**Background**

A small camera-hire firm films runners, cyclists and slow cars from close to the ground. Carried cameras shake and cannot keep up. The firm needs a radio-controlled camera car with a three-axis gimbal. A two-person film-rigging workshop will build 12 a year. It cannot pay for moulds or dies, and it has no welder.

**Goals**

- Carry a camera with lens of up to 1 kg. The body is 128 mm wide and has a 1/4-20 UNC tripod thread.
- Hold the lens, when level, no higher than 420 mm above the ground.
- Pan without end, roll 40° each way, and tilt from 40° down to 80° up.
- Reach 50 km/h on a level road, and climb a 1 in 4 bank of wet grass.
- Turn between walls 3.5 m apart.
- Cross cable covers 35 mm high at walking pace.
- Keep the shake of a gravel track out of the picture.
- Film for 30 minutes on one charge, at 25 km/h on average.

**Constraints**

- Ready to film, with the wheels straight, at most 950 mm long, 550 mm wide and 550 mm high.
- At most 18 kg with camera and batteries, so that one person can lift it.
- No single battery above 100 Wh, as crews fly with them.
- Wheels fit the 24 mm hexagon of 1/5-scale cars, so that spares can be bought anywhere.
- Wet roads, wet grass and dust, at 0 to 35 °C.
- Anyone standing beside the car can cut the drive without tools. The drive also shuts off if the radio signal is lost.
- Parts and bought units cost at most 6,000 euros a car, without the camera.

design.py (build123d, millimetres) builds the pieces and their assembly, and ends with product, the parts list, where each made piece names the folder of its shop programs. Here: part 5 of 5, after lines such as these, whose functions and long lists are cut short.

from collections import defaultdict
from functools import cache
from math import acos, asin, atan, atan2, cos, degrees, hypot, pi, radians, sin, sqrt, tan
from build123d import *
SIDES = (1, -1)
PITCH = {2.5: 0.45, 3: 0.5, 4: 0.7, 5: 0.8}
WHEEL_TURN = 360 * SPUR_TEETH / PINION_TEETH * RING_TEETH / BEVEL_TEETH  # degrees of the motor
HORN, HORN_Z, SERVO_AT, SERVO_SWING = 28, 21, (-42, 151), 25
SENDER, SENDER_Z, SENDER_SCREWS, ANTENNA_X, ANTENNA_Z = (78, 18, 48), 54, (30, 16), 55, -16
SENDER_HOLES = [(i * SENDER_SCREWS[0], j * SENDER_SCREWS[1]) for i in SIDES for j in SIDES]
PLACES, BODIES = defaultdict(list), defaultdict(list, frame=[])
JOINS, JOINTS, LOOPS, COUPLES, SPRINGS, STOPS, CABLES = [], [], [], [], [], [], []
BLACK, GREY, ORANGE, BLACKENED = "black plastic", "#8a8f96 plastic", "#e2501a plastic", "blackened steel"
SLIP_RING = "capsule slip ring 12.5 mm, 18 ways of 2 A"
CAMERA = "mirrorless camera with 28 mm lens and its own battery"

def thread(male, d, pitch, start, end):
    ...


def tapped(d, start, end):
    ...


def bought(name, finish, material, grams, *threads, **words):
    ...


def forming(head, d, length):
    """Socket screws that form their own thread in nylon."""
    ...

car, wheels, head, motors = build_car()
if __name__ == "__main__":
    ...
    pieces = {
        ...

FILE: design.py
        "Slip ring": bought(SLIP_RING, BLACK, "ABS", 8),
        "Slip ring rotor": bought(SLIP_RING, BLACK, "ABS", 2),
        "Motion sensor": bought("potted inertial sensor module 3.3 V, six axes, IP67", BLACK, "ABS", 4),
        "Video transmitter": bought("5.8 GHz HDMI video transmitter 7 to 17 V 5 W", BLACK, "ABS", 130, *[tapped(3, (x, 0, z), (x, -7, z)) for x, z in SENDER_HOLES],
                                    *[{"male": True, "d": 6.35, "pitch": 0.706, "from": [s * ANTENNA_X, -SENDER[1] / 2, ANTENNA_Z], "to": [s * ANTENNA_X, -SENDER[1] / 2, ANTENNA_Z + 7]} for s in SIDES]),
        "Antenna": bought("5.8 GHz paddle antenna with SMA plug", BLACK, "ABS", 14, thread(False, 6.35, 0.706, 0, 7)),
        "Camera": bought(CAMERA, BLACK, "ABS", 600, thread(False, 6.35, 1.27, 0, 7)),
        "Lens": bought(CAMERA, BLACK, "ABS", 270),
        "Lens glass": bought(CAMERA, "#1c2430 plastic", "glass", 15),
        "Tripod screw": bought("socket screw 1/4-20 UNC x 11 for cameras", "stainless steel", "stainless steel", 5, thread(True, 6.35, 1.27, 0, -11)),
        "Thrust shim": bought("shim washer DIN 988 8 x 18 x 0.5", "steel", "steel", 0.8),
        "Clamp washer": bought("mudguard washer M4 x 24", "stainless steel", "stainless steel", 5),
        "Bearing 6902 inner": {"bought": "BEARING 6902"},
        "Bearing 6902 outer": {"bought": "BEARING 6902"},
        "Bearing 6901 inner": {"bought": "BEARING 6901"},
        "Bearing 6901 outer": {"bought": "BEARING 6901"},
        "Bearing 6900 inner": {"bought": "BEARING 6900"},
        "Bearing 6900 outer": {"bought": "BEARING 6900"},
        "Bearing 6802 inner": {"bought": "BEARING 6802"},
        "Bearing 6802 outer": {"bought": "BEARING 6802"},
        "Bearing 688 inner": {"bought": "BEARING 688"},
        "Bearing 688 outer": {"bought": "BEARING 688"},
        "Output seal": {"bought": "ORING 8x1.5"},
        "Cup buffer": {"bought": "ORING 10x3"},
        "Shaft seal": {"bought": "ORING 6x2"},
        "Pinion pin": {"bought": "ISO2338 3x18"},
        "Hex pin": {"bought": "ISO2338 4x22"},
        "Gearbox dowel": {"bought": "ISO2338 3x12"},
        "Roll stop pin": {"bought": "ISO2338 3x10"},
        "Tilt stop pin": {"bought": "ISO2338 3x8"},
        "Hub clip": {"bought": "DIN6799 4"},
        "Link stud": {"bought": "ROD M5x40"},
        "Drop link stud": {"bought": "ROD M3x20"},
        "Saver washer": {"bought": "ISO7089 M12"},
        "Saver nut": {"bought": "ISO4035 M12x1"},
        "Washer M4": {"bought": "ISO7089 M4"},
        "Washer M5": {"bought": "ISO7089 M5"},
        "Lock nut M3": {"bought": "ISO10511 M3"},
        "Lock nut M4": {"bought": "ISO10511 M4"},
        "Lock nut M5": {"bought": "ISO7040 M5"},
        "Button screw M2.5x5": {"bought": "ISO7380 M2.5x5"},
        "Button screw M3x6": {"bought": "ISO7380 M3x6"},
        "Button screw M3x8": {"bought": "ISO7380 M3x8"},
        "Button screw M3x10": {"bought": "ISO7380 M3x10"},
        "Button screw M3x14": {"bought": "ISO7380 M3x14"},
        "Button screw M3x25": {"bought": "ISO7380 M3x25"},
        "Button screw M3x30": {"bought": "ISO7380 M3x30"},
        "Cap screw M3x50": bought("fully threaded socket cap screw M3x50", BLACKENED, "steel", 2.6, thread(True, 3, PITCH[3], 0, -50)),
        "Button screw M4x8": {"bought": "ISO7380 M4x8"},
        "Button screw M4x12": {"bought": "ISO7380 M4x12"},
        "Button screw M4x16": {"bought": "ISO7380 M4x16"},
        "Button screw M4x30": {"bought": "ISO7380 M4x30"},
        "Cap screw M4x12": {"bought": "ISO4762 M4x12"},
        "Cap screw M4x22": {"bought": "ISO4762 M4x22"},
        "Cap screw M5x45": {"bought": "ISO4762 M5x45"},
        "Forming screw M2.5x8": forming("button", 2.5, 8),
        "Forming screw M3x8": forming("button", 3, 8),
        "Forming screw M3x12": forming("button", 3, 12),
        "Forming screw M3x14": forming("button", 3, 14),
        "Forming screw M3x25": forming("button", 3, 25),
        "Forming screw M4x14": forming("button", 4, 14),
        "Forming screw M4x16": forming("button", 4, 16),
        "Forming screw M4x18": forming("button", 4, 18),
        "Forming screw M4x20": forming("button", 4, 20),
        "Forming screw M4x25": forming("button", 4, 25),
        "Set screw M4x5": {"bought": "ISO4026 M4x5"},
        "Sunk forming screw M3x12": forming("sunk", 3, 12),
        "Sunk forming screw M4x16": forming("sunk", 4, 16),
        "Sunk forming screw M4x20": forming("sunk", 4, 20),
        "Sunk screw M3x10": {"bought": "ISO10642 M3x10"},
        "Sunk screw M3x12": {"bought": "ISO10642 M3x12"},
        "Sunk screw M4x12": {"bought": "ISO10642 M4x12"},
    }

    product = {
        "name": "Remote camera car with three-axis gimbal",
        "yearly": 12,
        "pieces": pieces,
        "bodies": BODIES,
        # Screws in metal without a lock nut, and the wheel nuts, go in with medium thread locker; they are listed as plain threads
        "joins": JOINS,
        "joints": JOINTS,
        "stops": STOPS,
        "loops": LOOPS,
        "couples": COUPLES,
        "springs": SPRINGS,
        # 29.6 V, 84 A rated and 160 A at peak: two drive packs in series, on 8 AWG leads and 200 A plugs, through the loop plug (pulled, it cuts drive and video) and a slow 150 A fuse,
        #   which bears that peak, to the speed controller, whose cut-off guards the cells against deep discharge. Its three phases go to the motor, which also brakes.
        # 6 V, 8 A from the speed controller: receiver and steering servo, on three-core leads. Loss of signal sets the throttle to neutral, where the drag brake is set to slow the motor.
        # 12 V, 0.4 A from the video converter, which lies across both packs behind loop plug and fuse and stops at 3.3 V a cell, through two ways of the slip ring:
        #   video transmitter, which takes the camera's HDMI lead. The camera has its own battery.
        # 22.2 V, 4.3 A at peak from the gimbal pack, through its XT30 plug (pulled, it switches the gimbal off), three ways of the slip ring and two 3 A pins of the loom a pole:
        #   controller board, with a 5 A fuse and a three-phase driver (2.5 A) with a shunt for each gimbal motor (1.4 A at peak).
        #   The processor holds each motor to 0.7 A after 2 s, and lowers that further from 70 C in its winding, whose thermistor shares the encoder's lead.
        # 5 V and 3.3 V, 0.15 A from the board: second receiver, motion sensor and three encoders. Phases, encoder and thermistor of the pan motor take seven more ways of the slip ring.
        "cables": CABLES,
        "rolls": {"along": [0, -1, 0], "wheels": wheels, "driven_by": "rear left wheel"},  # all four wheels drive
        "drives": [{"joint": "motor", "by": ["Drive motor-1", "Drive rotor-1"], "rated": 1.0, "peak": 1.9, "speed": 142000},
                   {"joint": "steering", "by": ["Servo-1", "Servo horn-1"], "rated": 1.5, "peak": 2.9, "speed": 300},
                   *[{"joint": axis, "by": parts, "rated": 0.25, "peak": 0.48, "speed": 360} for axis, parts in motors.items()]],
        "tools": [{"on": "Camera plate-1", "at": head.point((0, 0, 0)), "payload_kg": 1}],
        "order": car.steps,
        "show": [{"move": {"motor": -WHEEL_TURN, "pan": -70, "tilt": -15}, "seconds": 1.6},
                 {"move": {"front left wishbone": 10, "rear right wishbone": 12, "camera roll": 25, "tilt": 10}, "seconds": 0.7},
                 {"move": {"front left wishbone": 0, "rear right wishbone": 0, "front right wishbone": 10, "rear left wishbone": 12, "camera roll": -25}, "seconds": 0.8},
                 {"move": {"steering": SERVO_SWING, "camera roll": 0, "pan": -170, "tilt": 60}, "seconds": 1.1},
                 {"move": {"steering": -SERVO_SWING, "front right wishbone": 0, "rear left wishbone": 0, "front left wishbone": 10, "pan": -60, "tilt": 20}, "seconds": 1.1},
                 {"move": {"steering": 0, "front left wishbone": 0, "pan": 0, "tilt": 0}, "seconds": 0.8}],
        "spec": {"grams": 15500, "volts": 29.6},
    }
